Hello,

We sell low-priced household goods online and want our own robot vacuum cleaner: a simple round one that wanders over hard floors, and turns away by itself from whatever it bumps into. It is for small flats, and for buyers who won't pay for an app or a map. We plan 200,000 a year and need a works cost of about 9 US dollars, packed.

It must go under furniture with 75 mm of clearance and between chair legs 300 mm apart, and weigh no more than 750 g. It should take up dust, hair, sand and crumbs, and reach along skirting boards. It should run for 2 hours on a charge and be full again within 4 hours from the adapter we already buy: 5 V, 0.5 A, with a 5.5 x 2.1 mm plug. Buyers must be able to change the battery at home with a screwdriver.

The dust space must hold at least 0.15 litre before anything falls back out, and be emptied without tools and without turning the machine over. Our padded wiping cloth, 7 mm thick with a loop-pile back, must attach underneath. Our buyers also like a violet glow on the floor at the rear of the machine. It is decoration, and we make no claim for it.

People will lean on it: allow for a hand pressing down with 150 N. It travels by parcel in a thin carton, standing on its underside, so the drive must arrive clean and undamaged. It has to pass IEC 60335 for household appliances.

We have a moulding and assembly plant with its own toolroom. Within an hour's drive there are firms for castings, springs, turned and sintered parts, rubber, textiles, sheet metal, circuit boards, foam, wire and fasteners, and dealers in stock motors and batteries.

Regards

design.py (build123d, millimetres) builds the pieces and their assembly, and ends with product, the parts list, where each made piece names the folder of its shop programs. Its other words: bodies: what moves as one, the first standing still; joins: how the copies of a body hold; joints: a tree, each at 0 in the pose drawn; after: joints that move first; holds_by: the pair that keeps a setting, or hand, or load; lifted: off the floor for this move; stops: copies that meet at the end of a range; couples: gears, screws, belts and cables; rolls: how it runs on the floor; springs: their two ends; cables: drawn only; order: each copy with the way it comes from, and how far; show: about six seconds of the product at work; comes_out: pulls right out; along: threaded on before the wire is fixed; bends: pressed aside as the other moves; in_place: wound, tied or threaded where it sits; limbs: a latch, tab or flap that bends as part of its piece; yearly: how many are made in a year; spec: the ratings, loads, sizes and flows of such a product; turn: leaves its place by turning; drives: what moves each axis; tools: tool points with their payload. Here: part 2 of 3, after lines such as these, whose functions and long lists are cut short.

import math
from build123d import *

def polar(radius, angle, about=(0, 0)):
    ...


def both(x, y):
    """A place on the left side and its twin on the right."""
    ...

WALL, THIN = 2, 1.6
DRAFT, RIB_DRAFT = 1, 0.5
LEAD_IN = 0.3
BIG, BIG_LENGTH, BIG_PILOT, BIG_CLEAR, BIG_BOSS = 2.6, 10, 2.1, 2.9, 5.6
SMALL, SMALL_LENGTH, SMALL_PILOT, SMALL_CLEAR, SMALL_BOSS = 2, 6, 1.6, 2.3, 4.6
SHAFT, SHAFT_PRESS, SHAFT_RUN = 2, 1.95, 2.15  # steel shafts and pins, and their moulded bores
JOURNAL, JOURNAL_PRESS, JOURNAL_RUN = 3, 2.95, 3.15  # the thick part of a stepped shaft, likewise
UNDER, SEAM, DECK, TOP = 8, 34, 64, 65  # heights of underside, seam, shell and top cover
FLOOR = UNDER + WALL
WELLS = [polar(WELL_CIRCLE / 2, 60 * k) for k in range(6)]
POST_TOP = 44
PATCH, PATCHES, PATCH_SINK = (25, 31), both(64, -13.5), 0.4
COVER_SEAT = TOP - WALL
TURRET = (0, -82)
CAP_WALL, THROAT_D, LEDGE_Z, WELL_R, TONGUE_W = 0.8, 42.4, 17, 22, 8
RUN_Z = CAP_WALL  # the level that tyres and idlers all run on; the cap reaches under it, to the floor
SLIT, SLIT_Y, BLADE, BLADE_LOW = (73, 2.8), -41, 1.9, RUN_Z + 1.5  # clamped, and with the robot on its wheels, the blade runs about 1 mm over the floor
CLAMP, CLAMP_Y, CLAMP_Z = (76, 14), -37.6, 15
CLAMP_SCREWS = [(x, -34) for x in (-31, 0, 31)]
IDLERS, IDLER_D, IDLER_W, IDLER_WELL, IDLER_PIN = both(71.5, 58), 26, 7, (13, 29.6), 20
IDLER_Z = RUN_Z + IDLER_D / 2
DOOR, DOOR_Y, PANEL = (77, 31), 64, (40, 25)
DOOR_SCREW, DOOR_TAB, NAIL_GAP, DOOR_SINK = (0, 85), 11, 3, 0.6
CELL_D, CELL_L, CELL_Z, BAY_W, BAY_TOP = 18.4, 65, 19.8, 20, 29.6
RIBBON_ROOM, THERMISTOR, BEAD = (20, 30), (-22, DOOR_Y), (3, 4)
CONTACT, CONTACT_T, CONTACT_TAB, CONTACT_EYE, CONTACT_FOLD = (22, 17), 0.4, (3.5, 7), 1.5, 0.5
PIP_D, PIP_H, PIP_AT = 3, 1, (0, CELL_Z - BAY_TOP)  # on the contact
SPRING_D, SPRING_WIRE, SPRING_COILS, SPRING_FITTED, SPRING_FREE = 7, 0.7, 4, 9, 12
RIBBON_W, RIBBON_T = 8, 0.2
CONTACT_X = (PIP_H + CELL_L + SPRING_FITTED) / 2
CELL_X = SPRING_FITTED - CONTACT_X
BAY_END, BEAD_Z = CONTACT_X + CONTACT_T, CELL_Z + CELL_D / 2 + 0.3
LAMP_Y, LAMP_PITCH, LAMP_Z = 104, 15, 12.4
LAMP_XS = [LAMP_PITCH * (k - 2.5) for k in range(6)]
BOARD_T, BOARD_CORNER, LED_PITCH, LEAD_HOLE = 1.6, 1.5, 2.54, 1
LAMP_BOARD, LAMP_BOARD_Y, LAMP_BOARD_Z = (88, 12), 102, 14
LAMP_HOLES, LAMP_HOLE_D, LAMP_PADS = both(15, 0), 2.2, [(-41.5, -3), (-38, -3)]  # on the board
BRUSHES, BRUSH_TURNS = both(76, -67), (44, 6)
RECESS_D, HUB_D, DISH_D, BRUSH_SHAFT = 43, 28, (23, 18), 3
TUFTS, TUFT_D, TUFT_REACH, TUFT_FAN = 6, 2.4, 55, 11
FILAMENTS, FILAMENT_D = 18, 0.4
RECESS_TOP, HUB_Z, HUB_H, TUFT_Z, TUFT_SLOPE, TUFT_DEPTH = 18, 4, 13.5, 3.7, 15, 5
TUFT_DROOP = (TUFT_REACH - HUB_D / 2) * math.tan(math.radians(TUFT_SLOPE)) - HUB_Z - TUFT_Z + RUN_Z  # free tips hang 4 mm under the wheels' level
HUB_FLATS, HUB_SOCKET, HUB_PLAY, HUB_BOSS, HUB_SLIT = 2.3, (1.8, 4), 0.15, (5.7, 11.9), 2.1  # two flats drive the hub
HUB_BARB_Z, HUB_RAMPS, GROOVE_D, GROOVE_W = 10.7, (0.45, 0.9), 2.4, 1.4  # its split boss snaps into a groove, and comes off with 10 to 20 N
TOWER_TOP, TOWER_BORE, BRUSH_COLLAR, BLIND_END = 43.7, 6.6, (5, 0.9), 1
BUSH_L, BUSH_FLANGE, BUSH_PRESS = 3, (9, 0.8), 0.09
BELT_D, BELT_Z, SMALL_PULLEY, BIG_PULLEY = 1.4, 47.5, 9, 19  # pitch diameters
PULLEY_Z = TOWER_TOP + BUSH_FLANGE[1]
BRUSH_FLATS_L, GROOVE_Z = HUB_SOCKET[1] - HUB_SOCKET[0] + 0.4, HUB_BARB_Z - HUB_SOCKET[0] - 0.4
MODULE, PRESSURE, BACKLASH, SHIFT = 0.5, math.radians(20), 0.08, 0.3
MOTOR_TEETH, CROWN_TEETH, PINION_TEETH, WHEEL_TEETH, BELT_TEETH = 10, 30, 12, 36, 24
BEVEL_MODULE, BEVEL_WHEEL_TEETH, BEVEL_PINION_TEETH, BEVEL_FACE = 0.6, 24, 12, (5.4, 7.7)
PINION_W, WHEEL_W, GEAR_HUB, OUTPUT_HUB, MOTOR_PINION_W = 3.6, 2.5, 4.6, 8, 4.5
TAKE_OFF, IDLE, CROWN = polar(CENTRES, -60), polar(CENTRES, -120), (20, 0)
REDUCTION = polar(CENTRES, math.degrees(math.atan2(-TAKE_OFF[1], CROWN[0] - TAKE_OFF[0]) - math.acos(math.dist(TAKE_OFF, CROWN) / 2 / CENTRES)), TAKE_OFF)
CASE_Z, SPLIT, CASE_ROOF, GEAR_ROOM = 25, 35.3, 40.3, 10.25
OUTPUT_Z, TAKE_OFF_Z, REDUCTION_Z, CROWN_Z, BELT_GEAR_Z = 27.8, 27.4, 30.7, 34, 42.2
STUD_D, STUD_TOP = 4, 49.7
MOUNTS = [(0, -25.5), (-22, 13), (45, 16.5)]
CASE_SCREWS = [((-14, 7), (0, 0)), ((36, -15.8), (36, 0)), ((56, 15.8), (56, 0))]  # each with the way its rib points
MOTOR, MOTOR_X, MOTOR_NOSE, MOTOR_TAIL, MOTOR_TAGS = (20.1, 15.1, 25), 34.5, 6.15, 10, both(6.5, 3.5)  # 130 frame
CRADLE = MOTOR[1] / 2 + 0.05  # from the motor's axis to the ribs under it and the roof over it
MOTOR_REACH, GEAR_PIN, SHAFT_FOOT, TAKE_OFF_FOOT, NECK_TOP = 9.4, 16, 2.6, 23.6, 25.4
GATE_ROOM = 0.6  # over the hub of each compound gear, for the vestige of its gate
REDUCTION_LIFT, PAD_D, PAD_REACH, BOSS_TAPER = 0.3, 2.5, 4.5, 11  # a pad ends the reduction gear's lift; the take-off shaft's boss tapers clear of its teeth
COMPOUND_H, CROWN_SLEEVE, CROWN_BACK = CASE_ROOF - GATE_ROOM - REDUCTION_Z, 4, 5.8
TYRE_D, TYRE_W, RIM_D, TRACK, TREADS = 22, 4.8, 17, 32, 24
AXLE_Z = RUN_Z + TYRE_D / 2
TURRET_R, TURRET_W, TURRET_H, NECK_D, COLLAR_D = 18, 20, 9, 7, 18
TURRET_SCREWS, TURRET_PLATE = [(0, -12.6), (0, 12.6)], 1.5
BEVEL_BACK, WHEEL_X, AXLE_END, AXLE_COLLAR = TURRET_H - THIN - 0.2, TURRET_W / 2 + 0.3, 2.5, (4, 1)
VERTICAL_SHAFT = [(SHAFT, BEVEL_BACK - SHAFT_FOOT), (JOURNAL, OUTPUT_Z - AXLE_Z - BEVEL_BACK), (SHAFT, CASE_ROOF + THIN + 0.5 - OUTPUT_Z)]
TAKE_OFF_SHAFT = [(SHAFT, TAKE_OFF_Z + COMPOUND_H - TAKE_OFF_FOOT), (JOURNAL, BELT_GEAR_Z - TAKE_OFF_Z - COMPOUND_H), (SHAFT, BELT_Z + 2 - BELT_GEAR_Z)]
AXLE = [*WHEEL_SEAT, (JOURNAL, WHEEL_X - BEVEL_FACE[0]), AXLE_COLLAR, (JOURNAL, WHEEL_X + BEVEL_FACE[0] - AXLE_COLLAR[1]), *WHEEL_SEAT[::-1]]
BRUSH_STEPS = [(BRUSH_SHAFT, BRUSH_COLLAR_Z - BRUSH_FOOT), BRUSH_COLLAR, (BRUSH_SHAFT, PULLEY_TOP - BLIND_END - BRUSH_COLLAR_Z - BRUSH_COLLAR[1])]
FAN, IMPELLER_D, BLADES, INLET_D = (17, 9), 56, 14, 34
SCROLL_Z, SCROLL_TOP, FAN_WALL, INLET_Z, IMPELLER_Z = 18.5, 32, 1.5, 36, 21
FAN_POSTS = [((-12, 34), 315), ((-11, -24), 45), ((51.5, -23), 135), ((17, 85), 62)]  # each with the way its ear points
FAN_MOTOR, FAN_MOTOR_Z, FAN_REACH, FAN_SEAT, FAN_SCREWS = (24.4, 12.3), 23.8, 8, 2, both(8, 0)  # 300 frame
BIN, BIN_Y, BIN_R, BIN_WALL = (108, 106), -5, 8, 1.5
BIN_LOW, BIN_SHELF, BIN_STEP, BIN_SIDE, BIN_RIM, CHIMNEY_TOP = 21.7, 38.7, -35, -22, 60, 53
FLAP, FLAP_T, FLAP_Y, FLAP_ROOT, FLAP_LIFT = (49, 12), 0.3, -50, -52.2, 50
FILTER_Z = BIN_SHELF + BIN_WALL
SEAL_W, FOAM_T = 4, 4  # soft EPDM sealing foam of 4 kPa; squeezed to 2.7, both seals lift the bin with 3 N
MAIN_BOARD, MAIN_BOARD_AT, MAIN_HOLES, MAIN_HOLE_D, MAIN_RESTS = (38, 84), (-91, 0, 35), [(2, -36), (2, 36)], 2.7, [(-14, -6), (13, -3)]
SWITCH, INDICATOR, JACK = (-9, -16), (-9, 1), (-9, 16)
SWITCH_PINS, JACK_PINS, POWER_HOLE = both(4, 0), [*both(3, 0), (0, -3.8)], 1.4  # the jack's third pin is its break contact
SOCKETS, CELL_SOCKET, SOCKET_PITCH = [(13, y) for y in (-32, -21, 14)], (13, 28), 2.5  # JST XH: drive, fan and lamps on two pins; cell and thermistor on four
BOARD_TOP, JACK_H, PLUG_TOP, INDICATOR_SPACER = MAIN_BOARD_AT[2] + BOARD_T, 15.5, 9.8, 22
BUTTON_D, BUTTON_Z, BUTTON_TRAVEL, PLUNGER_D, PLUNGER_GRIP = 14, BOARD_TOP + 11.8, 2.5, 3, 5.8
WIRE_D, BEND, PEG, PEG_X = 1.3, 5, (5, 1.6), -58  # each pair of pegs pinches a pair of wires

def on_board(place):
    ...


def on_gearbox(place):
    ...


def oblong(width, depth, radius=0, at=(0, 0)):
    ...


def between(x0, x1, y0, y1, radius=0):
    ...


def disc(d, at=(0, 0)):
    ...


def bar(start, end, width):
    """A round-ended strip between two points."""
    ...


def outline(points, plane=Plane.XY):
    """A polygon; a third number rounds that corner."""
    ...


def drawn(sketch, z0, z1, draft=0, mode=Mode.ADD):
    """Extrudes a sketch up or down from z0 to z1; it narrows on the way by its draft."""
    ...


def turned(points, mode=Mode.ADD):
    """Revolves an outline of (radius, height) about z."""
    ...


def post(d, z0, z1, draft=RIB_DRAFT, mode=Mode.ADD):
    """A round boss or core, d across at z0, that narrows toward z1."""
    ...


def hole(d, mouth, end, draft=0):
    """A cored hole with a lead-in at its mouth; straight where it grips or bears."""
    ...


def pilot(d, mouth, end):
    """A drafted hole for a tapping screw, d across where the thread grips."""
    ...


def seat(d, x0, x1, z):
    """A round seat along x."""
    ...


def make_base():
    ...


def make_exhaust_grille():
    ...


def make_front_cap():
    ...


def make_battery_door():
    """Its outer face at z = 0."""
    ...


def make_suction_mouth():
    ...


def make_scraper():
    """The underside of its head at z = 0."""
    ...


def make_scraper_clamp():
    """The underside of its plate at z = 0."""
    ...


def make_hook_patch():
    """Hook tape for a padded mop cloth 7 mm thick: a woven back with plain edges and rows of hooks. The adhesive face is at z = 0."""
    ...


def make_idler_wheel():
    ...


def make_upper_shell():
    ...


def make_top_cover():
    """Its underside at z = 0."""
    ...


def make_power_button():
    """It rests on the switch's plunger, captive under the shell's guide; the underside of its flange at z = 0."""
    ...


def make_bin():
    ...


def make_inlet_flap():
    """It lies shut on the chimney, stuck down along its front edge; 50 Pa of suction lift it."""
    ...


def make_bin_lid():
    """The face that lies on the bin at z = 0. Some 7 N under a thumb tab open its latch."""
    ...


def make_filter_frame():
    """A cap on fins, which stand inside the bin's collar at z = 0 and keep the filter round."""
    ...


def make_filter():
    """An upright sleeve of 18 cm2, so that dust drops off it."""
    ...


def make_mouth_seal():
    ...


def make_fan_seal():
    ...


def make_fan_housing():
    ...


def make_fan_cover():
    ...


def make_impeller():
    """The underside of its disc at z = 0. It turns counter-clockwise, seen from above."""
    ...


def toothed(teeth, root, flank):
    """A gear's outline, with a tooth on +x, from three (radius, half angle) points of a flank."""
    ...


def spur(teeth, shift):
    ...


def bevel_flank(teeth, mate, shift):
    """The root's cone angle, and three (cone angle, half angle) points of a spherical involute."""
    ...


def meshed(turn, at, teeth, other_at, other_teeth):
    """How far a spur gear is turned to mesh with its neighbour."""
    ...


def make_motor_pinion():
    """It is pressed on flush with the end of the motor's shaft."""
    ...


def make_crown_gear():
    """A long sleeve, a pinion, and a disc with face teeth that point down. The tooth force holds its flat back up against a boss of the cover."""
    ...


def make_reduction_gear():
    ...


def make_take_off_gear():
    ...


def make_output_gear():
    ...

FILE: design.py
def make_bevel_wheel():
    """The apex of its cones at the origin, its teeth pointing down."""
    root, flank = bevel_flank(BEVEL_WHEEL_TEETH, BEVEL_PINION_TEETH, -SHIFT)
    inner, outer, back = BEVEL_FACE[0] - 0.2, BEVEL_FACE[1] + 0.2, BEVEL_BACK
    with BuildPart() as wheel:
        turned([(0, 2.4), (GEAR_HUB / 2, 2.4), (GEAR_HUB / 2 + 0.2, inner / math.tan(root)), (inner, inner / math.tan(root)), (outer, outer / math.tan(root)), (outer, back - 0.8), (GEAR_HUB / 2, back - 0.8), (GEAR_HUB / 2, back), (0, back)])
        sections = []
        for x in BEVEL_FACE:
            side = [(x * math.tan(half), x / math.tan(cone) / math.cos(half)) for cone, half in [(root - 0.03, flank[0][1]), *flank]]
            sections.append(outline(side + [(-y, z) for y, z in reversed(side)], Plane.YZ.offset(x)))
        tooth = loft(sections, ruled=True, mode=Mode.PRIVATE)
        with PolarLocations(0, BEVEL_WHEEL_TEETH):
            add(tooth)
        hole(SHAFT_PRESS, back, 2.4)
    return wheel.part


def make_bevel_pinion():
    """The apex of its cones at the origin. Its small end lies against the axle's collar; its hub takes the thrust to the turret's wall."""
    root, flank = bevel_flank(BEVEL_PINION_TEETH, BEVEL_WHEEL_TEETH, SHIFT)
    end = TURRET_W / 2 - THIN - 0.2
    with BuildPart() as pinion:
        loft([Pos(0, 0, z) * toothed(BEVEL_PINION_TEETH, z * math.tan(root), [(z * math.tan(cone), half) for cone, half in flank]) for z in BEVEL_FACE], ruled=True)
        post(JOURNAL + 2.6, BEVEL_FACE[1], end, 0)
        hole(JOURNAL_PRESS, end, BEVEL_FACE[0])
    return pinion.part


def sheave(pitch_d, z, rim):
    """A pulley's rim, from below to above its groove."""
    root = (pitch_d - BELT_D) / 2
    flare = 0.5 + (rim - root) * math.tan(math.radians(20))
    return [(rim, z - 2), (rim, z - flare), (root, z - 0.5), (root, z + 0.5), (rim, z + flare), (rim, z + 2)]


def belt_gear(bore, cored):
    groove, rim = BELT_Z - BELT_GEAR_Z, SMALL_PULLEY / 2 + 0.7
    with BuildPart() as gear:
        drawn(spur(BELT_TEETH, 0), 0, groove - 2)
        turned([(0, groove - 2), *sheave(SMALL_PULLEY, groove, rim), (0, groove + 2)])
        if cored:
            turned([(2.3, 0), (4, 0), (3.8, 2.6), (2.4, 2.6)], Mode.SUBTRACT)
        hole(bore, 0, groove + 2)
    return gear.part


def make_belt_gear():
    return belt_gear(SHAFT_PRESS, True)


def make_idle_gear():
    return belt_gear(STUD_D + 0.2, False)


def rod(d, length):
    """A shaft, pin or plunger with both ends chamfered."""
    with BuildPart() as shaft:
        Cylinder(d / 2, length, align=(Align.CENTER, Align.CENTER, Align.MIN))
        chamfer(shaft.edges().filter_by(GeomType.CIRCLE), 0.2)
    return shaft.part


def shaft_outline(steps):
    """Half section of a stepped shaft with both ends chamfered."""
    points, z = [], 0
    for d, length in steps:
        points += [(d / 2, z), (d / 2, z + length)] if d else []
        z += length
    first, last = points[0][0], points[-1][0]
    return [(0, 0), (first - 0.2, 0), (first, 0.2), *points[1:-1], (last, z - 0.2), (last - 0.2, z), (0, z)]


def stepped(steps):
    with BuildPart() as shaft:
        turned(shaft_outline(steps))
    return shaft.part


def make_vertical_shaft():
    """Its top stands out of the gearbox, where an anvil backs it while the bevel wheel is pressed on."""
    return stepped(VERTICAL_SHAFT)


def make_take_off_shaft():
    """Its foot ends flush under the gearbox, where an anvil backs it while the belt gear is pressed on."""
    return stepped(TAKE_OFF_SHAFT)


def make_axle():
    return stepped(AXLE)


def make_brush_shaft():
    """Its collar runs under the lower bush, and takes the push when a brush is snapped on."""
    with BuildPart() as shaft:
        turned(shaft_outline(BRUSH_STEPS))
        drawn(disc(BRUSH_SHAFT + 1) - oblong(BRUSH_SHAFT + 2, HUB_FLATS), 0, BRUSH_FLATS_L, mode=Mode.SUBTRACT)
        drawn(disc(BRUSH_SHAFT + 1) - disc(GROOVE_D), GROOVE_Z, GROOVE_Z + GROOVE_W, mode=Mode.SUBTRACT)
    return shaft.part


# ---------------------------------------------------------------- gearbox and turret


def gear_plan(grow, reach):
    """The room of the gears, drawn on along the motor as far as x = reach."""
    with BuildSketch() as sketch:
        add(outline([(0, 0), IDLE, TAKE_OFF, REDUCTION, CROWN]))
        offset(amount=GEAR_ROOM + grow)
        add(between(CROWN[0], reach + grow, -GEAR_ROOM - grow, GEAR_ROOM + grow))
    return sketch.sketch


def motor_bay():
    return between(MOTOR_X - 0.15, MOTOR_X + MOTOR[2] + 0.15, -GEAR_ROOM, GEAR_ROOM)


def case_ears(width):
    """A strip from each cover screw to the wall beside it."""
    return [bar(place, Vector(place) + (Vector(toward) - Vector(place)).normalized() * 4.5, width) for place, toward in CASE_SCREWS]


def make_gearbox_case():
    floor, tail, bosses = CASE_Z + THIN, MOTOR_X + MOTOR[2] + 0.15, [place for place, _ in CASE_SCREWS]
    with BuildPart() as case:
        feet = [bar(place, (place[0] * 0.6, 0) if place[0] < 30 else (place[0], 0), 7.4) for place in MOUNTS]
        drawn(gear_plan(THIN + 0.4, tail) + disc(2 * (WELL_R + THIN)) + feet + case_ears(6.6), CASE_Z, floor)
        drawn(gear_plan(THIN + 0.15, tail), floor, SPLIT, DRAFT)
        for rib in case_ears(1.3):
            drawn(rib, floor, SPLIT - 1.5, RIB_DRAFT)
        with Locations(*bosses):
            post(SMALL_BOSS + 0.15, floor, SPLIT)
            pilot(SMALL_PILOT, SPLIT, floor)
        drawn(gear_plan(0, MOTOR_X - 0.15 - THIN), SPLIT, floor, DRAFT, Mode.SUBTRACT)
        # Motor cradle; case and cover pinch the motor's nose
        drawn(motor_bay(), SPLIT, floor, RIB_DRAFT, Mode.SUBTRACT)
        for x in (MOTOR_X + 4, MOTOR_X + MOTOR[2] - 5):
            drawn(oblong(1.2, 12, 0, (x, 0)), floor, SPLIT - CRADLE)
        seat(MOTOR_NOSE, MOTOR_X - 3, MOTOR_X + 1, SPLIT)
        add(tail_notch(-1), mode=Mode.SUBTRACT)
        # Spigot in the base's well, swivel bearing with the vertical shaft's own bearing over it, and the seats of three gears
        turned([(WELL_R - 1.5, CASE_Z), (WELL_R - 0.15, CASE_Z), (WELL_R - 0.15, CASE_Z - 1.1), (WELL_R - 0.55, CASE_Z - 1.5), (WELL_R - 1.5, CASE_Z - 1.5)])
        low = AXLE_Z + TURRET_H + 0.5
        post(NECK_D + 3.4, CASE_Z, low, DRAFT)
        turned([(0, floor), (NECK_D / 2 + 1.7, floor), (NECK_D / 2 + 1.7, OUTPUT_Z - 0.6), (JOURNAL, OUTPUT_Z - 0.6), (JOURNAL, OUTPUT_Z - 0.2), (0, OUTPUT_Z - 0.2)])
        hole(NECK_D + 0.2, low, NECK_TOP + 0.2)
        hole(JOURNAL_RUN, OUTPUT_Z - 0.2, NECK_TOP)
        with Locations(TAKE_OFF):
            post(GEAR_HUB, TAKE_OFF_FOOT, TAKE_OFF_Z - 0.1, 0)
            hole(SHAFT_RUN, TAKE_OFF_Z - 0.1, TAKE_OFF_FOOT)
        for place, z in ((REDUCTION, REDUCTION_Z), (CROWN, CROWN_Z - CROWN_SLEEVE)):
            with Locations(place):
                post(GEAR_HUB + 0.3, floor, z - 0.1)
                hole(SHAFT_PRESS, z - 0.1, CASE_Z + 1)
        with Locations(*MOUNTS):
            hole(BIG_CLEAR, floor, CASE_Z)
    return case.part


def tail_notch(side):
    """The seat of the motor's tail in the case (-1), or the window for its tags in the cover (1)."""
    with BuildPart() as notch:
        shape = disc(MOTOR_TAIL, (0, SPLIT)) & between(-9, 9, 0, SPLIT) if side < 0 else outline([(-9, SPLIT), (9, SPLIT), (8.6, SPLIT + 5.6, 1.5), (-8.6, SPLIT + 5.6, 1.5)])
        extrude(Plane.YZ.offset(MOTOR_X + MOTOR[2] - 1) * shape, 5, dir=(1, 0, 0))
    return notch.part


def gearbox_cover_skin():
    tail = MOTOR_X + MOTOR[2] + 0.15
    with BuildPart() as skin:
        drawn(gear_plan(THIN, tail), SPLIT, CASE_ROOF + THIN, DRAFT)
        drawn(between(MOTOR_X - 0.15 - THIN, tail + THIN - 0.3, 0.3 - GEAR_ROOM - THIN, GEAR_ROOM + THIN - 0.3, 1), CASE_ROOF, SPLIT + CRADLE + THIN, DRAFT)
    return skin.part


def make_gearbox_cover():
    top, pin_top, bosses = CASE_ROOF + THIN, CASE_Z + 1 + GEAR_PIN, [place for place, _ in CASE_SCREWS]
    with BuildPart() as cover:
        add(gearbox_cover_skin())
        for ear in case_ears(6.8):
            drawn(ear, SPLIT, SPLIT + 1.5)
        with Locations(*bosses):
            turned([(SMALL_BOSS / 2 + 0.1, SPLIT), (3.35, SPLIT), (3.35, SPLIT - 1), (SMALL_BOSS / 2 + 0.1, SPLIT - 1)])
            hole(SMALL_CLEAR, SPLIT + 1.5, SPLIT)
        drawn(gear_plan(0, MOTOR_X - 0.15 - THIN), SPLIT, CASE_ROOF, DRAFT, Mode.SUBTRACT)
        drawn(motor_bay(), SPLIT, SPLIT + CRADLE, RIB_DRAFT, Mode.SUBTRACT)
        seat(MOTOR_NOSE, MOTOR_X - 3, MOTOR_X + 1, SPLIT)
        add(tail_notch(1), mode=Mode.SUBTRACT)
        # Upper bearings, the crown gear's thrust boss, caps over the two gear pins, and the stud of the idle gear
        low, thrust = TAKE_OFF_Z + COMPOUND_H + GATE_ROOM, CROWN_Z + CROWN_BACK + 0.05
        with Locations(TAKE_OFF):
            post(JOURNAL + 2.8, CASE_ROOF, low, BOSS_TAPER)
            hole(JOURNAL_RUN, low, top)
        hole(SHAFT_RUN, CASE_ROOF, top)
        with Locations(CROWN):
            post(GEAR_HUB, CASE_ROOF, thrust, DRAFT)
        for place, mouth in ((REDUCTION, CASE_ROOF), (CROWN, thrust)):
            with Locations(place):
                post(GEAR_HUB, top, pin_top + 1.2, DRAFT)
                hole(SHAFT + 0.1, mouth, pin_top + 0.2)
        with Locations(IDLE):
            post(STUD_D + 3, top, BELT_GEAR_Z - 0.1, 0)
            post(STUD_D + 0.05, top, STUD_TOP)
            pilot(SMALL_PILOT, STUD_TOP, top)
        # A pad over the motor's pinion keeps the crown gear from tilting out of mesh
        with Locations((CROWN[0] + MODULE * CROWN_TEETH / 2, CROWN[1])):
            post(PAD_D, CASE_ROOF, CROWN_Z + CROWN_BACK + 0.1, 30)
        # Another, over the reduction gear's web, keeps it off the crown gear's teeth while the robot lies on its back
        with Locations((REDUCTION[0] - PAD_REACH, REDUCTION[1])):
            post(PAD_D, CASE_ROOF, REDUCTION_Z + PINION_W + WHEEL_W + REDUCTION_LIFT, DRAFT)
    return cover.part


def turret_plan(grow):
    return disc(2 * (TURRET_R + grow)) & oblong(TURRET_W + 2 * grow, 3 * TURRET_R)


def turret_skin():
    with BuildPart() as skin:
        drawn(turret_plan(0), 0, TURRET_H, DRAFT)
    return skin.part


def make_turret():
    """The middle of the axle at the origin."""
    roof, collar, neck = TURRET_H - THIN, CASE_Z - AXLE_Z, NECK_TOP - AXLE_Z
    with BuildPart() as turret:
        add(turret_skin())
        drawn(turret_plan(-THIN), 0, roof, DRAFT, Mode.SUBTRACT)
        with Locations(*TURRET_SCREWS):
            post(SMALL_BOSS, roof, 0)
            pilot(SMALL_PILOT, 0, roof - 0.3)
        # The collar carries the front weight; its friction and the scrub of the two tyres hold the heading
        turned([(COLLAR_D / 2 - 1.5, TURRET_H), (COLLAR_D / 2, TURRET_H), (COLLAR_D / 2 - 0.1, collar), (COLLAR_D / 2 - 1.4, collar)])
        turned([(0, TURRET_H), (NECK_D / 2 + 0.02, TURRET_H), (NECK_D / 2 - 0.03, neck - LEAD_IN), (NECK_D / 2 - LEAD_IN, neck), (0, neck)])
        hole(JOURNAL_RUN + 0.1, neck, roof)
        seat(JOURNAL_RUN, -TURRET_W, TURRET_W, 0)
    return turret.part


def turret_cover_skin():
    with BuildPart() as skin:
        drawn(turret_plan(0), 0, -TURRET_PLATE, DRAFT)
        hump = outline([(-7.2, 0), (7.2, 0), (6.8, -6.9, 3.5), (-6.8, -6.9, 3.5)], Plane.YZ)
        sides = outline([(0.1 - TURRET_W / 2, 0), (TURRET_W / 2 - 0.1, 0), (TURRET_W / 2 - 0.25, -7), (0.25 - TURRET_W / 2, -7)], Plane.XZ)
        add(extrude(hump, TURRET_W, both=True, mode=Mode.PRIVATE) & extrude(sides, TURRET_R, both=True, mode=Mode.PRIVATE))
    return skin.part


def make_turret_cover():
    """The middle of the axle at the origin."""
    inner = TURRET_W / 2 - THIN
    with BuildPart() as cover:
        add(turret_cover_skin())
        hollow = outline([(-5.7, 0), (5.7, 0), (5.4, -5.4, 2), (-5.4, -5.4, 2)], Plane.YZ)
        sides = outline([(-inner, 0), (inner, 0), (inner - 0.1, -6), (0.1 - inner, -6)], Plane.XZ)
        add(extrude(hollow, TURRET_W, both=True, mode=Mode.PRIVATE) & extrude(sides, TURRET_R, both=True, mode=Mode.PRIVATE), mode=Mode.SUBTRACT)
        drawn((turret_plan(-THIN - 0.15) - disc(2 * (TURRET_R - THIN - 1.2))), 0, 1.2)  # two lips locate it in the turret
        with Locations(*TURRET_SCREWS):
            hole(SMALL_CLEAR, -TURRET_PLATE, 0)
        seat(JOURNAL_RUN, -TURRET_W, TURRET_W, 0)
    return cover.part


def make_drive_wheel():
    """Its outer face at z = 0, the flange inboard."""
    r, w = RIM_D / 2, TRACK / 2 - WHEEL_X
    with BuildPart() as wheel:
        turned([(0, 0), (2.5, 0), (2.6, 2), (r - 1.4, 2), (r - 1.3, 0), (r - 0.35, 0), (r - 0.05, LEAD_IN), (r, TYRE_W), (r + 1, TYRE_W), (r + 1, w - 0.1), (r - 1.3, w - 0.1), (r - 1.4, 3.4), (2.6, 3.4), (2.5, w), (0, w)])
        hole(AXLE_END - 0.05, w, BLIND_END)
    return wheel.part


def make_tyre():
    r = TYRE_D / 2
    with BuildPart() as tyre:
        turned([(RIM_D / 2 - 0.3, 0), (r - 0.9, 0), (r - 0.05, 1.1), (r, TYRE_W), (RIM_D / 2 - 0.25, TYRE_W)])
        with PolarLocations(r, TREADS, start_angle=180 / TREADS):
            drawn(oblong(1, 1.1), 0, TYRE_W, RIB_DRAFT, Mode.SUBTRACT)
    return tyre.part


# ---------------------------------------------------------------- side brushes


def tuft_places():
    """Where each tuft leaves the hub; its z points along the bristles."""
    return [Rot(0, 0, 360 / TUFTS * k) * Pos(HUB_D / 2, 0, TUFT_Z) * Rot(0, 90 + TUFT_SLOPE, 0) for k in range(TUFTS)]


def hub_socket():
    return disc(BRUSH_SHAFT + HUB_PLAY) & oblong(2 * BRUSH_SHAFT, HUB_FLATS + HUB_PLAY)


def brush_hub_blank():
    """The hub as moulded, its lower face at z = 0."""
    r, (boss_d, boss), bore, crest = HUB_D / 2, HUB_BOSS, (BRUSH_SHAFT + HUB_PLAY) / 2, GROOVE_D / 2
    with BuildPart() as hub:
        turned([(0, 0.9), (BRUSH_SHAFT, 0.9), (DISH_D[1] / 2, 1.4), (DISH_D[0] / 2, 0), (r - 0.3, 0, 0.8), (r, HUB_H),
                (r - THIN, HUB_H), (r - THIN - 0.3, 2.2), (DISH_D[1] / 2, 3), (boss_d / 2 + 0.1, 2.8), (boss_d / 2, boss), (0, boss)])
        with PolarLocations(0, TUFTS):
            drawn(between(r - TUFT_DEPTH - 1.3, r - 1, -2.1, 2.1), 2, TUFT_Z + 3.6, DRAFT)  # a lug for each tuft
        post(2 * bore, 0, HUB_SOCKET[0], 0, Mode.SUBTRACT)
        # A socket for the shaft's flats; over it the boss is split into two fingers with barbs
        drawn(hub_socket(), *HUB_SOCKET, mode=Mode.SUBTRACT)
        turned([(0, HUB_SOCKET[1]), (bore, HUB_SOCKET[1]), (bore, HUB_BARB_Z - HUB_RAMPS[0]), (crest, HUB_BARB_Z), (crest, boss - HUB_RAMPS[1]), (bore, boss), (0, boss)], Mode.SUBTRACT)
        drawn(oblong(HUB_SLIT + 0.15, 2 * boss_d), boss, HUB_SOCKET[1], RIB_DRAFT, Mode.SUBTRACT)
    return hub.part


def make_brush_hub():
    with BuildPart() as hub:
        add(brush_hub_blank())
        with Locations(*tuft_places()):
            post(TUFT_D, 1, -TUFT_DEPTH, 0, Mode.SUBTRACT)
    return hub.part


def make_tuft():
    """A bundle of nylon filaments that leaves the hub along z."""
    slope, root = math.radians(TUFT_SLOPE), 1.5
    bent = (TUFT_DROOP - RUN_Z + 0.6) * math.cos(slope)
    length = (TUFT_REACH - HUB_D / 2) / math.cos(slope) - bent * math.tan(slope)
    with BuildPart() as tuft:
        post(TUFT_D + 0.08, -TUFT_DEPTH, root, 0)
        filaments = []
        for k in range(FILAMENTS):
            x, y = polar(math.sqrt((k + 0.5) / FILAMENTS), 137.5 * k)
            start, end = Vector(x, y, root - 0.3), Vector(x * 0.4, y * TUFT_FAN / 2, length - 0.6 * (k % 3))
            spine = [start + (end - start) * u - Vector(bent * u * u * (3 - u) / 2, 0, 0) for u in (0, 0.25, 0.55, 1)]
            filaments.append(Solid.make_loft([Wire.make_polygon([p + Vector(polar(FILAMENT_D / 2, a)) for a in (0, 120, 240)]) for p in spine], ruled=True))
        add(filaments)
    return tuft.part


def make_brush_bush():
    """The underside of its flange at z = 0; the pulley or the shaft's collar keeps it in its seat."""
    r, (flange, thick) = (TOWER_BORE + BUSH_PRESS) / 2, BUSH_FLANGE
    with BuildPart() as bush:
        turned([(0, thick), (flange / 2, thick), (flange / 2, 0), (r, 0), (r, 0.5 - BUSH_L), (r - LEAD_IN, 0.2 - BUSH_L), (0, 0.2 - BUSH_L)])
        hole(BRUSH_SHAFT + 0.2, thick, 0.2 - BUSH_L)
    return bush.part


def make_brush_pulley():
    """The face that runs on the upper bush at z = 0."""
    groove, inner = BELT_Z - PULLEY_Z, BIG_PULLEY / 2 - 2
    with BuildPart() as pulley:
        turned([(0, 0), (3, 0), (3.1, groove - 0.6), (inner, groove - 0.6), (inner + 0.1, groove - 2), *sheave(BIG_PULLEY, groove, BIG_PULLEY / 2 + 1),
                (inner + 0.1, groove + 2), (inner, groove + 0.6), (3.1, groove + 0.6), (3, 2 * groove), (0, 2 * groove)])
        with PolarLocations(0, 4):
            drawn(between(2.5, inner + 0.5, -0.5, 0.5), groove, groove + 1.8)
        hole(BRUSH_SHAFT - 0.05, 0, 2 * groove - BLIND_END)
    return pulley.part


def make_belt():
    """A round belt as fitted: the small pulley at the origin, the large one on +x."""
    span, small, big = math.dist(on_gearbox(TAKE_OFF), BRUSHES[0]), SMALL_PULLEY / 2, BIG_PULLEY / 2
    angle = math.degrees(math.acos((small - big) / span))
    with BuildPart() as belt:
        with BuildLine() as path:
            near = ThreePointArc(polar(small, angle), (-small, 0), polar(small, -angle))
            far = ThreePointArc(polar(big, -angle, (span, 0)), (span + big, 0), polar(big, angle, (span, 0)))
            Line(near @ 1, far @ 0)
            Line(far @ 1, near @ 0)
        loop = path.wire()
        with BuildSketch(Plane(loop @ 0, z_dir=loop % 0)):
            Circle(BELT_D / 2)
        sweep(path=loop)
    return belt.part


# ---------------------------------------------------------------- electrics


def contact_outline():
    """A plate with a solder tab on its upper edge; the middle of that edge is the origin."""
    (w, h), (tab, reach) = CONTACT, CONTACT_TAB
    half = [(w / 2, -h, 1), (w / 2, 0, 1), (tab / 2, 0, 0.4), (tab / 2, reach, 1)]
    return half + [(-x, y, r) for x, y, r in reversed(half)]


def contact_plan():
    return outline(contact_outline()) - disc(CONTACT_EYE, (0, CONTACT_TAB[1] - 2))


def pip():
    """The emboss that reaches a flat-topped cell's terminal inside its sleeve; on the other contact it centres the spring."""
    with Locations(PIP_AT):
        for z, mode in ((CONTACT_T, Mode.ADD), (0, Mode.SUBTRACT)):
            post(PIP_D + 2 * PIP_H, z, z + PIP_H, 45, mode)


def cell_contact_blank():
    with BuildPart() as blank:
        drawn(contact_plan(), 0, CONTACT_T)
        pip()
    return blank.part


def make_cell_contact():
    """Its tab goes through the roof of the bay and is folded over it."""
    start, middle = THIN - CONTACT_FOLD, CONTACT_FOLD + CONTACT_T / 2
    rest = start + math.pi / 2 * middle
    with BuildPart() as contact:
        drawn(outline(contact_outline()) & between(-CONTACT[0], CONTACT[0], -CONTACT[1], start), 0, CONTACT_T)
        revolve(contact.faces().sort_by(Axis.Y)[-1], Axis((0, start, CONTACT_T + CONTACT_FOLD), (1, 0, 0)), 90)
        tip = contact_plan() & between(-CONTACT[0], CONTACT[0], rest, CONTACT[1])
        extrude(Pos(0, THIN, CONTACT_T + CONTACT_FOLD - rest) * Rot(90, 0, 0) * tip, CONTACT_T, dir=(0, 1, 0))
        pip()
    return contact.part


def make_cell_spring():
    with BuildPart() as spring:
        drawn(disc(SPRING_D) - disc(SPRING_D - 2 * SPRING_WIRE), 0, SPRING_FITTED)
    return spring.part


def make_ribbon():
    """Stuck to the bay's front wall, it runs over the cell and round it to the door; a pull on its tail lifts the cell out."""
    r, lean = CELL_D / 2 + RIBBON_T, math.tan(math.radians(RIB_DRAFT))
    wall = [(DOOR_Y - RIBBON_ROOM[1] / 2 + (z - FLOOR) * lean + RIBBON_T / 2, z) for z in (FLOOR + 2, CELL_Z + r)]
    with BuildPart() as ribbon:
        with BuildSketch(Plane.YZ):
            with BuildLine():
                FilletPolyline(*wall, (DOOR_Y, CELL_Z + r), radius=4)
                ThreePointArc((DOOR_Y, CELL_Z + r), (DOOR_Y + r, CELL_Z), (DOOR_Y, CELL_Z - r))
                Line((DOOR_Y, CELL_Z - r), (DOOR_Y - 12, CELL_Z - r))
            trace(line_width=RIBBON_T)
        extrude(amount=RIBBON_W / 2, both=True)
    return ribbon.part


def around(place, pins):
    return [(place[0] + x, place[1] + y) for x, y in pins]


def socket_pins(count):
    return [(0, SOCKET_PITCH * (k - (count - 1) / 2)) for k in range(count)]


def board(size, holes):
    with BuildPart() as bare:
        drawn(oblong(*size, BOARD_CORNER) - [disc(d, p) for d, places in holes for p in places], 0, BOARD_T)
    return bare.part

def make_main_board():
    leads = [p for place in SOCKETS for p in around(place, socket_pins(2))] + around(INDICATOR, both(LED_PITCH / 2, 0))
    return board(MAIN_BOARD, [(MAIN_HOLE_D, MAIN_HOLES), (POWER_HOLE, around(SWITCH, SWITCH_PINS) + around(JACK, JACK_PINS)), (LEAD_HOLE, leads + around(CELL_SOCKET, socket_pins(4)))])


def make_lamp_board():
    return board(LAMP_BOARD, [(LAMP_HOLE_D, LAMP_HOLES), (LEAD_HOLE, LAMP_PADS + [p for x in LAMP_XS for p in around((x, LAMP_Y - LAMP_BOARD_Y), both(LED_PITCH / 2, 0))])])


# ---------------------------------------------------------------- bought parts


def screw(d, length, head_d, head_h, point):
    """A pan head screw with a cross recess."""
    with BuildPart() as part:
        tip = [(d / 10, -length), (d / 2, point - length)] if point else [(d / 2, -length)]
        turned([(0, -length), *tip, (d / 2, 0), (head_d / 2, 0), (head_d / 2, head_h, 0.55 * head_h), (0, head_h)])
        for w, h in ((d, d / 4), (d / 4, d)):
            drawn(oblong(w, h), head_h, 0.45 * head_h, 8, Mode.SUBTRACT)
    return part.part


def make_washer():  # ISO 7089 M2
    with BuildPart() as washer:
        drawn(disc(5) - disc(2.2), 0, 0.3)
    return washer.part


def make_cell():  # 18650
    with BuildPart() as cell:
        r, shoulder = CELL_D / 2, CELL_L - 1.2
        turned([(0, 0), (r, 0, 0.5), (r, shoulder, 0.5), (3.3, shoulder), (3.3, CELL_L), (0, CELL_L)])
    return cell.part


def make_drive_motor():
    """The front face at z = 0, the shaft along +z."""
    with BuildPart() as motor:
        drawn(disc(MOTOR[0]) & oblong(2 * MOTOR[0], MOTOR[1]), 0, -MOTOR[2])
        post(MOTOR_NOSE, 0, 1.6, 0)
        post(MOTOR_TAIL, -MOTOR[2], -MOTOR[2] - 2, 0)
        with Locations(*MOTOR_TAGS):
            drawn(oblong(2, 0.4), -MOTOR[2], -MOTOR[2] - 3)
        post(SHAFT + 0.05, 1.6, -MOTOR[2], 0, Mode.SUBTRACT)
    return motor.part


def make_fan_motor():
    """The front face at z = 0, the shaft along +z."""
    d, h = FAN_MOTOR
    with BuildPart() as motor:
        turned([(0, -h), (d / 2, -h), (d / 2, 0, 0.8), (3.1, 0), (3.1, 1.3), (0, 1.3)])
        for y in (-2, 2):
            drawn(between(-d / 2 - 2, 1 - d / 2, y - 0.8, y + 0.8), 0.5 - h, 0.9 - h)
        post(SHAFT + 0.05, 1.3, 1 - h, 0, Mode.SUBTRACT)
        with Locations(*FAN_SCREWS):
            post(2, 0, -3.5, 0, Mode.SUBTRACT)
    return motor.part


def led(leads, spacer=0):
    """A 3 mm LED, the back of its flange at z = 0."""
    with BuildPart() as lamp:
        turned([(0, -spacer), (1.9, -spacer), (1.9, 1), (1.5, 1), (1.5, 5.16, 1.4), (0, 5.16)])
        with Locations(*both(LED_PITCH / 2, 0)):
            drawn(oblong(0.5, 0.5), -spacer, -spacer - leads)
    return lamp.part


def make_switch():
    with BuildPart() as switch:
        drawn(oblong(12, 12, 0.8), 0, 8.5)
        post(PLUNGER_D + 0.1, 8.5, 1.5, 0, Mode.SUBTRACT)
        with Locations(*SWITCH_PINS):
            drawn(oblong(0.4, 1.1), 0, -3)
    return switch.part


def make_jack():  # for a 5.5 x 2.1 plug
    with BuildPart() as jack:
        drawn(oblong(9, 10, 0.6), 0, JACK_H)
        turned([(1, JACK_H - 10), (3, JACK_H - 10), (3, JACK_H), (0, JACK_H), (0, JACK_H - 1.5), (1, JACK_H - 2)], Mode.SUBTRACT)
        with Locations(*JACK_PINS):
            drawn(oblong(0.4, 1.1), 0, -3)
    return jack.part


def make_socket(pins=2):  # JST B2B-XH-A or B4B-XH-A
    row = SOCKET_PITCH * (pins - 1)
    with BuildPart() as socket:
        drawn(oblong(5.8, row + 4.9), 0, 7)
        drawn(oblong(4.2, row + 3.3) + between(0, 3, -0.8, 0.8), 7, 2, mode=Mode.SUBTRACT)
        with Locations(*socket_pins(pins)):
            drawn(oblong(0.64, 0.64), 0, -3.4)
    return socket.part


def make_plug(pins=2):  # JST XHP-2 or XHP-4 with its key, about the socket's origin
    row = SOCKET_PITCH * (pins - 1)
    with BuildPart() as plug:
        drawn(oblong(4.24, row + 3.34) + between(0, 2.7, -0.7, 0.7), 2, 9)
        drawn(oblong(4.8, row + 4.7), 9, PLUG_TOP)
    return plug.part


# ---------------------------------------------------------------- assembly

if __name__ == "__main__":
    big_screw, small_screw = screw(BIG, BIG_LENGTH, 4.9, 2.16, 2.08), screw(SMALL, SMALL_LENGTH, 3.8, 1.66, 1.6)
    motor_screw = screw(2, 4, 4, 1.6, 0)
    idler, idler_pin, gear_pin, patch = make_idler_wheel(), rod(SHAFT, IDLER_PIN), rod(SHAFT, GEAR_PIN), make_hook_patch()
    hub, tuft, brush_shaft, bush, pulley, belt = make_brush_hub(), make_tuft(), make_brush_shaft(), make_brush_bush(), make_brush_pulley(), make_belt()
    wheel, tyre, contact, lamp, socket, plug = make_drive_wheel(), make_tyre(), make_cell_contact(), led(4), make_socket(), make_plug()

    flip, to_left, to_right = Rot(180, 0, 0), Rot(0, 90, 0), Rot(0, -90, 0)
    gearbox, turret, main_board = Pos(*TURRET), Pos(*TURRET, AXLE_Z), Pos(*MAIN_BOARD_AT)
    on_top = main_board * Pos(0, 0, BOARD_T)
    motor = gearbox * Plane((MOTOR_X, 0, SPLIT), (0, -1, 0), (-1, 0, 0)).location
    wheels = [turret * Pos(TRACK / 2, 0, 0) * to_right, turret * Pos(-TRACK / 2, 0, 0) * to_left]
    hubs = [Location((*place, HUB_Z), turn) for place, turn in zip(BRUSHES, BRUSH_TURNS)]
    belts = [Location((*a, BELT_Z), math.degrees(math.atan2(b[1] - a[1], b[0] - a[0]))) for a, b in zip(map(on_gearbox, (TAKE_OFF, IDLE)), BRUSHES)]
    sockets = [on_top * Pos(*place) for place in SOCKETS]
    crown_turn = 180 / CROWN_TEETH
    reduction_turn = meshed(crown_turn, CROWN, PINION_TEETH, REDUCTION, WHEEL_TEETH)
    take_off_turn = meshed(reduction_turn, REDUCTION, PINION_TEETH, TAKE_OFF, WHEEL_TEETH)
    output_turn = meshed(take_off_turn, TAKE_OFF, PINION_TEETH, (0, 0), WHEEL_TEETH)

    assembly = Compound(children=[
        Location() * make_base(),  # Base-1
        Location() * make_upper_shell(),  # Upper shell-1
        Pos(0, 0, COVER_SEAT) * make_top_cover(),  # Top cover-1
        Location() * make_exhaust_grille(),  # Exhaust grille-1
        gearbox * make_front_cap(),  # Front cap-1
        Pos(0, 0, UNDER) * make_battery_door(),  # Battery door-1
        Location() * make_suction_mouth(),  # Suction mouth-1
        Pos(0, SLIT_Y, FLOOR) * make_scraper(),  # Scraper-1
        Pos(0, 0, CLAMP_Z) * make_scraper_clamp(),  # Scraper clamp-1
        *[Pos(*place, UNDER + PATCH_SINK) * patch for place in PATCHES],  # Hook patch
        *[Pos(*place, IDLER_Z) * to_left * idler for place in IDLERS],  # Idler wheel
        *[Pos(x - IDLER_PIN / 2, y, IDLER_Z) * to_left * idler_pin for x, y in IDLERS],  # Idler pin
        gearbox * make_gearbox_case(),  # Gearbox case-1
        gearbox * make_gearbox_cover(),  # Gearbox cover-1
        motor * make_drive_motor(),  # Drive motor-1
        motor * Pos(0, 0, 0.1 - MOTOR[2]) * rod(SHAFT, MOTOR[2] + MOTOR_REACH - 0.1),  # Drive motor shaft-1
        gearbox * Pos(MOTOR_X - MOTOR_REACH, 0, SPLIT) * to_left * make_motor_pinion(),  # Motor pinion-1
        *[gearbox * Pos(*place, CASE_Z + 1) * gear_pin for place in (CROWN, REDUCTION)],  # Gear pin
        gearbox * Location((*CROWN, CROWN_Z), crown_turn) * make_crown_gear(),  # Crown gear-1
        gearbox * Location((*REDUCTION, REDUCTION_Z), reduction_turn) * make_reduction_gear(),  # Reduction gear-1
        gearbox * Location((*TAKE_OFF, TAKE_OFF_Z), take_off_turn) * make_take_off_gear(),  # Take-off gear-1
        gearbox * Pos(*TAKE_OFF, TAKE_OFF_FOOT) * make_take_off_shaft(),  # Take-off shaft-1
        gearbox * Location((0, 0, OUTPUT_Z), output_turn) * make_output_gear(),  # Output gear-1
        turret * Pos(0, 0, SHAFT_FOOT) * make_vertical_shaft(),  # Vertical shaft-1
        gearbox * Pos(*TAKE_OFF, BELT_GEAR_Z) * make_belt_gear(),  # Belt gear-1
        gearbox * Location((*IDLE, BELT_GEAR_Z), 180 / BELT_TEETH) * make_idle_gear(),  # Idle gear-1
        gearbox * Pos(*IDLE, STUD_TOP) * make_washer(),  # Washer-1
        turret * make_turret(),  # Turret-1
        turret * make_turret_cover(),  # Turret cover-1
        turret * Rot(0, 0, 180 / BEVEL_WHEEL_TEETH) * make_bevel_wheel(),  # Bevel wheel-1
        turret * to_right * make_bevel_pinion(),  # Bevel pinion-1
        wheels[1] * Pos(0, 0, BLIND_END) * make_axle(),  # Axle-1
        *[place * wheel for place in wheels],  # Drive wheel
        *[place * tyre for place in wheels],  # Tyre
        *[place * belt for place in belts],  # Belt
        *[Pos(*place) * end * bush for end in (Pos(0, 0, TOWER_TOP), Pos(0, 0, RECESS_TOP) * flip) for place in BRUSHES],  # Brush bush
        *[Pos(*place, PULLEY_Z) * pulley for place in BRUSHES],  # Brush pulley
        *[place * Pos(0, 0, HUB_SOCKET[0]) * brush_shaft for place in hubs],  # Brush shaft
        *[place * hub for place in hubs],  # Brush hub
        *[place * spoke * tuft for place in hubs for spoke in tuft_places()],  # Tuft
        Location() * make_fan_housing(),  # Fan housing-1
        Location() * make_fan_cover(),  # Fan cover-1
        Pos(*FAN, FAN_MOTOR_Z) * make_fan_motor(),  # Fan motor-1
        Pos(*FAN, FAN_MOTOR_Z - FAN_MOTOR[1] + 1.1) * rod(SHAFT, FAN_MOTOR[1] + FAN_REACH - 1.1),  # Fan motor shaft-1
        Pos(*FAN, IMPELLER_Z) * make_impeller(),  # Impeller-1
        Pos(*FAN, INLET_Z) * make_fan_seal(),  # Fan seal-1
        Location() * make_bin(),  # Bin-1
        Pos(0, 0, BIN_RIM + BIN_WALL) * make_bin_lid(),  # Bin lid-1
        Pos(*FAN, FILTER_Z) * make_filter_frame(),  # Filter frame-1
        Pos(*FAN, FILTER_Z) * make_filter(),  # Filter-1
        Pos(0, FLAP_Y, CHIMNEY_TOP) * make_inlet_flap(),  # Inlet flap-1
        Pos(0, 0, BIN_LOW - FOAM_T) * make_mouth_seal(),  # Mouth seal-1
        *[Plane((side * BAY_END, DOOR_Y, BAY_TOP), (0, -side, 0), (-side, 0, 0)).location * contact for side in (1, -1)],  # Cell contact
        Pos(-CONTACT_X, DOOR_Y, CELL_Z) * to_left * make_cell_spring(),  # Cell spring-1
        Pos(CELL_X, DOOR_Y, CELL_Z) * to_left * make_cell(),  # Cell-1
        Location() * make_ribbon(),  # Pull ribbon-1
        Pos(*THERMISTOR, BEAD_Z) * rod(*BEAD),  # Thermistor-1
        Pos(0, LAMP_BOARD_Y, LAMP_BOARD_Z) * make_lamp_board(),  # Lamp board-1
        *[Pos(x, LAMP_Y, LAMP_Z) * flip * lamp for x in LAMP_XS],  # Lamp
        main_board * make_main_board(),  # Main board-1
        on_top * Pos(*SWITCH) * make_switch(),  # Switch-1
        on_top * Pos(*SWITCH, 1.5 + BUTTON_TRAVEL) * rod(PLUNGER_D, 13.6),  # Switch plunger-1
        Pos(*on_board(SWITCH), BUTTON_Z) * make_power_button(),  # Power button-1
        on_top * Pos(*JACK) * make_jack(),  # Charging socket-1
        on_top * Pos(*INDICATOR, INDICATOR_SPACER) * led(3, INDICATOR_SPACER),  # Indicator-1
        *[place * socket for place in sockets],  # Socket
        *[place * plug for place in sockets],  # Plug
        on_top * Pos(*CELL_SOCKET) * make_socket(4),  # Cell socket-1
        on_top * Pos(*CELL_SOCKET) * make_plug(4),  # Cell plug-1
        *[Pos(*place, POST_TOP - WALL) * flip * big_screw for place in WELLS],  # Shell screw
        *[gearbox * Pos(*place, CASE_Z + THIN) * big_screw for place in MOUNTS],  # Mounting screw
        *[Pos(*place, SCROLL_TOP + FAN_WALL) * big_screw for place, _ in FAN_POSTS],  # Fan screw
        *[gearbox * Pos(*place, SPLIT + 1.5) * small_screw for place, _ in CASE_SCREWS],  # Gearbox screw
        gearbox * Pos(*IDLE, STUD_TOP + 0.3) * small_screw,  # Stud screw-1
        *[turret * Pos(*place, -TURRET_PLATE) * flip * small_screw for place in TURRET_SCREWS],  # Turret screw
        *[Pos(*place, CLAMP_Z + 1.5) * small_screw for place in CLAMP_SCREWS],  # Clamp screw
        *[Pos(x, y + LAMP_BOARD_Y, LAMP_BOARD_Z + BOARD_T) * small_screw for x, y in LAMP_HOLES],  # Lamp board screw
        *[on_top * Pos(*place) * big_screw for place in MAIN_HOLES],  # Main board screw
        Pos(*DOOR_SCREW, UNDER + DOOR_SINK) * flip * small_screw,  # Door screw-1
        *[Pos(*place, FAN_MOTOR_Z + FAN_SEAT) * motor_screw for place in around(FAN, FAN_SCREWS)],  # Motor screw
    ])


def made(folder, material, finish, **more):
    return {"folder": folder, "material": material, "finish": finish, **more}


def bought(name, finish, material, grams, **more):
    return {"bought": name, "finish": finish, "material": material, "grams": grams, **more}


def copies(name, count, first=1):
    return [f"{name}-{k}" for k in range(first, first + count)]


def hinge(name, at, axis, on="frame"):
    return {"name": name, "type": "hinge", "on": on, "moves": name, "at": at, "axis": axis}


def spring_arm(name, copy, centre, angle, radius, root, tip, height):
    """An upright snap arm that bends toward the centre; its piece's origin lies at that height."""
    x, y = polar(radius, angle)
    box = [(x - 5, y - 5, min(root, tip - 1) - height), (x + 5, y + 5, max(root, tip + 1) - height)]
    return {"name": name, "of": copy, "box": box, "at": (*polar(radius, angle, centre), root), "axis": (*polar(math.copysign(1, tip - root), angle - 90), 0), "range": [0, {**CAP_FREE, **COVER_FREE}[name]]}


def put(names, way=(0, 0, 1), travel=40):
    """One step of assembly for each of the names."""
    return [{"put": name if isinstance(name, list) else [name], "from": way, "travel": travel} for name in ([names] if isinstance(names, str) else names)]


def group(name, *steps):
    return [{"group": name, "steps": [step for some in steps for step in some]}]


def wire(colour, points):
    """A 24 AWG wire through points; at each it heads from the one before to the one after."""
    legs = [(Vector(b) - Vector(a)).normalized() for a, b in zip(points, points[1:])]
    ways = [(a + b).normalized() for a, b in zip(legs[:1] + legs, legs + legs[-1:])]
    return {"d": WIRE_D, "finish": f"{colour} plastic", "through": [["frame", list(p), [round(v, 3) for v in way]] for p, way in zip(points, ways)]}


def bend(x, z, angles):
    """Points of a wire's bend about a centre, seen along y."""
    return [polar(BEND, angle, (x, z)) for angle in angles]


def harness(socket, colours, route, ends):
    """Wires side by side from a plug on the main board, over its edge and along a route, each to its own terminal."""
    x, y = on_board(socket)
    arch, points, wires = bend(x + BEND, BOARD_TOP + PLUG_TOP + 1, range(180, 0, -30)), [Vector(x + BEND, y, 0), *map(Vector, route)], []
    for colour, (_, pin), end in zip(colours, socket_pins(len(colours)), ends):
        way = [*points, Vector(end[0])]
        beside = [tuple(p + Vector(a.Y - b.Y, b.X - a.X).normalized() * pin / SOCKET_PITCH * WIRE_D) for a, p, b in zip(way, way[1:], way[2:])]
        wires.append(wire(colour, [(x, y + pin, BOARD_TOP + PLUG_TOP), *[(u, y + pin, z) for u, z in arch], *beside, *end]))
    return wires


def lead(socket, route, ends):
    """The pair of wires of a load: down to the base, and between two pegs."""
    x, y = on_board(socket)
    down = [(x + 2 * BEND, BOARD_TOP), *bend(x + 3 * BEND + 1, LAID + BEND, (180, 210, 240, 270)), (PEG_X + 3, LAID)]
    return harness(socket, ("red", "black"), [*[(u, y, z) for u, z in down], *route], ends)


UP, DOWN, LEFT, RIGHT = (0, 0, 1), (0, 0, -1), (1, 0, 0), (-1, 0, 0)
BLACK, WHITE, STEEL = "#1c1c1e plastic", "#f0f0ea plastic", "zinc steel"
BIG_SCREW, SMALL_SCREW = {"bought": f"TAPPING {BIG}x{BIG_LENGTH}"}, {"bought": f"TAPPING {SMALL}x{SMALL_LENGTH}"}
DRIVE_MOTOR = "130 DC motor 3.7 V 1 W 8000 rpm, 3 mN m stalled, knurled shaft"
FAN_MOTOR_NAME = "RF-300 flat DC motor 3.7 V 1.6 W 9000 rpm, 3.5 mN m stalled, knurled shaft"
CAP_FREE = dict.fromkeys(("rear tongue", "front tongue"), 3.6)  # degrees by which a snap arm bends to let go
COVER_FREE = dict.fromkeys(("left hook", "rear hook", "right hook", "front hook"), 4.2)
SWITCH_NAME = "latching push switch 12 x 12, 30 V 3 A"
STAGE, BEVEL_RATIO = WHEEL_TEETH / PINION_TEETH, BEVEL_WHEEL_TEETH / BEVEL_PINION_TEETH
MOTOR_SPEED, MOTOR_RATED, MOTOR_PEAK, EFFICIENCY = 8000 * 6, 0.0006, 0.003, 0.55  # degrees a second, N m
TO_AXLE, TO_BRUSH = CROWN_TEETH / MOTOR_TEETH * STAGE**3 / BEVEL_RATIO, CROWN_TEETH / MOTOR_TEETH * STAGE**2 * BIG_PULLEY / SMALL_PULLEY
BRUSH_SHARE = len(BRUSHES) * 0.005 / TO_BRUSH / EFFICIENCY  # N m that both brushes take from the motor
TAG_X, TAG_Z, TAB_Z = MOTOR_X + MOTOR[2] + 3, SPLIT + MOTOR_TAGS[0][1], BAY_TOP + THIN + CONTACT_T + WIRE_D / 2
LAID = FLOOR + WIRE_D  # height of a wire that lies on the base
FAN_TAG_X, FAN_TAG_Z, PAD_Z = FAN[0] - FAN_MOTOR[0] / 2 - 2, FAN_MOTOR_Z - FAN_MOTOR[1] + 0.7, LAMP_BOARD_Z + BOARD_T

product = {
    "name": "Robot vacuum cleaner",
    "yearly": 200000,
    "pieces": {
        "Base": made("base", "ABS", "#2c2c2e plastic"),
        "Upper shell": made("upper_shell", "ABS", BLACK),
        "Top cover": made("top_cover", "ABS", BLACK),
        "Exhaust grille": made("exhaust_grille", "ABS", BLACK),
        "Front cap": made("front_cap", "PP", BLACK),
        "Battery door": made("battery_door", "ABS", BLACK),
        "Suction mouth": made("suction_mouth", "ABS", BLACK),
        "Scraper": made("scraper", "TPE", "black rubber"),
        "Scraper clamp": made("scraper_clamp", "ABS", BLACK),
        "Hook patch": bought("self-adhesive hook tape 25 x 31", WHITE, "PA6", 0.4),
        "Idler wheel": made("idler_wheel", "PP", "#333335 plastic"),
        "Idler pin": {"bought": f"ISO2338 {SHAFT}x{IDLER_PIN}"},
        "Gearbox case": made("gearbox_case", "acetal (POM)", BLACK),
        "Gearbox cover": made("gearbox_cover", "acetal (POM)", BLACK),
        "Drive motor": bought(DRIVE_MOTOR, STEEL, "steel", 16.3),
        "Drive motor shaft": bought(DRIVE_MOTOR, "steel", "steel", 0.8),
        "Motor pinion": made("motor_pinion", "PA6", WHITE),
        "Gear pin": {"bought": f"ISO2338 {SHAFT}x{GEAR_PIN}"},
        "Crown gear": made("crown_gear", "acetal (POM)", WHITE),
        "Reduction gear": made("reduction_gear", "PA6", BLACK),  # black, to tell it from the take-off gear
        "Take-off gear": made("take_off_gear", "acetal (POM)", WHITE),
        "Take-off shaft": made("take_off_shaft", "cold-heading steel C10C", "nickel"),
        "Output gear": made("output_gear", "PA6", WHITE),
        "Vertical shaft": made("vertical_shaft", "cold-heading steel C10C", "nickel"),
        "Belt gear": made("belt_gear", "acetal (POM)", WHITE),
        "Idle gear": made("idle_gear", "PA6", WHITE),
        "Washer": {"bought": "ISO7089 M2"},
        "Turret": made("turret", "PA6", BLACK),
        "Turret cover": made("turret_cover", "PA6", BLACK),
        "Bevel wheel": made("bevel_wheel", "acetal (POM)", WHITE),
        "Bevel pinion": made("bevel_pinion", "PA6", WHITE),
        "Axle": made("axle", "cold-heading steel C10C", "nickel"),
        "Drive wheel": made("drive_wheel", "PP", BLACK),
        "Tyre": made("tyre", "TPE", "black rubber"),
        "Belt": bought("round drive belt 1.4 x 54", "grey rubber", "rubber", 0.3),
        "Brush bush": made("brush_bush", "PA6", BLACK),
        "Brush pulley": made("brush_pulley", "acetal (POM)", WHITE),
        "Brush shaft": made("brush_shaft", "cold-heading steel C10C", "nickel"),
        "Brush hub": made("brush_hub", "PP", BLACK),
        "Tuft": bought("nylon brush filament 0.2 mm, folded tuft", "black plastic", "PA6", 0.1, flexible=True),
        "Fan housing": made("fan_housing", "ABS", BLACK),
        "Fan cover": made("fan_cover", "ABS", BLACK),
        "Fan motor": bought(FAN_MOTOR_NAME, STEEL, "steel", 21.5, threads=[{"male": False, "d": 2, "pitch": 0.4, "from": [x, y, 0], "to": [x, y, -3.5]} for x, y in FAN_SCREWS]),
        "Fan motor shaft": bought(FAN_MOTOR_NAME, "steel", "steel", 0.5),
        "Impeller": made("impeller", "PP", "#d8dadc plastic"),
        "Fan seal": made("fan_seal", "foam", "dark grey foam"),
        "Bin": made("bin", "ABS", "#d8dadc plastic"),
        "Bin lid": made("bin_lid", "PP", BLACK),
        "Inlet flap": made("inlet_flap", "rubber NR", "black rubber"),
        "Filter frame": made("filter_frame", "ABS", "grey plastic"),
        "Filter": made("filter", "felt", "white felt"),
        "Mouth seal": made("mouth_seal", "foam", "dark grey foam"),
        "Cell contact": made("cell_contact", "brass C260", "nickel", set=True),
        "Cell spring": made("cell_spring", "spring steel", "nickel"),
        "Cell": {"bought": "CELL 18650", "finish": "blue plastic", "grams": 43},  # 1800 mAh
        "Pull ribbon": bought("woven pull ribbon 8 mm, one end self-adhesive", "red fabric", "fabric", 0.1),
        "Thermistor": bought("NTC thermistor 10 k, 3 mm epoxy bead on a lead", BLACK, "epoxy", 0.1),
        "Lamp board": made("lamp_board", "FR4", "green"),
        "Lamp": bought("violet LED 3 mm 400 nm 20 mA, diffused", "#ececf2 plastic", "epoxy", 0.15),
        "Main board": made("main_board", "FR4", "green"),
        "Switch": bought(SWITCH_NAME, "grey plastic", "PA6", 1.5),
        "Switch plunger": bought(SWITCH_NAME, WHITE, "acetal (POM)", 0.2),
        "Power button": made("power_button", "ABS", "grey plastic"),
        "Charging socket": bought("upright DC socket 5.5 x 2.1 with break contact, 30 V 2 A", BLACK, "PA6", 1.8),
        "Indicator": bought(f"red LED 3 mm 20 mA on a {INDICATOR_SPACER} mm spacer", "red plastic", "epoxy", 0.3),
        "Socket": bought("JST XH socket, 2 pins, 3 A", WHITE, "PA6", 0.3),
        "Plug": bought("JST XH plug, 2 pins, 3 A", WHITE, "PA6", 0.2),
        "Cell socket": bought("JST XH socket, 4 pins, 3 A", WHITE, "PA6", 0.5),
        "Cell plug": bought("JST XH plug, 4 pins, 3 A", WHITE, "PA6", 0.4),
        **dict.fromkeys(("Shell screw", "Mounting screw", "Fan screw", "Main board screw"), BIG_SCREW),
        **dict.fromkeys(("Gearbox screw", "Stud screw", "Turret screw", "Clamp screw", "Lamp board screw", "Door screw"), SMALL_SCREW),
        "Motor screw": {"bought": "ISO7045 M2x4"},  # with a locking patch on its thread
    },
    "bodies": {
        "frame": ["Base-1"],
        "swivel": ["Turret-1", "Turret cover-1", *copies("Turret screw", 2)],
        "drive axle": ["Axle-1", "Bevel pinion-1", *copies("Drive wheel", 2), *copies("Tyre", 2)],
        "vertical shaft": ["Vertical shaft-1", "Output gear-1", "Bevel wheel-1"],
        "take-off": ["Take-off shaft-1", "Take-off gear-1", "Belt gear-1"],
        "reduction": ["Reduction gear-1"],
        "crown": ["Crown gear-1"],
        "drive rotor": ["Drive motor shaft-1", "Motor pinion-1"],
        "idle gear": ["Idle gear-1"],
        "left brush": ["Brush hub-1", "Brush shaft-1", "Brush pulley-1", *copies("Tuft", TUFTS)],
        "right brush": ["Brush hub-2", "Brush shaft-2", "Brush pulley-2", *copies("Tuft", TUFTS, TUFTS + 1)],
        "fan": ["Fan motor shaft-1", "Impeller-1"],
        "left idler": ["Idler wheel-1"],
        "right idler": ["Idler wheel-2"],
        "button": ["Power button-1", "Switch plunger-1"],
        "front cap": ["Front cap-1"],
        "top cover": ["Top cover-1"],
        "bin": ["Bin-1", "Bin lid-1", "Inlet flap-1", "Filter frame-1", "Filter-1", "Mouth seal-1"],
    },
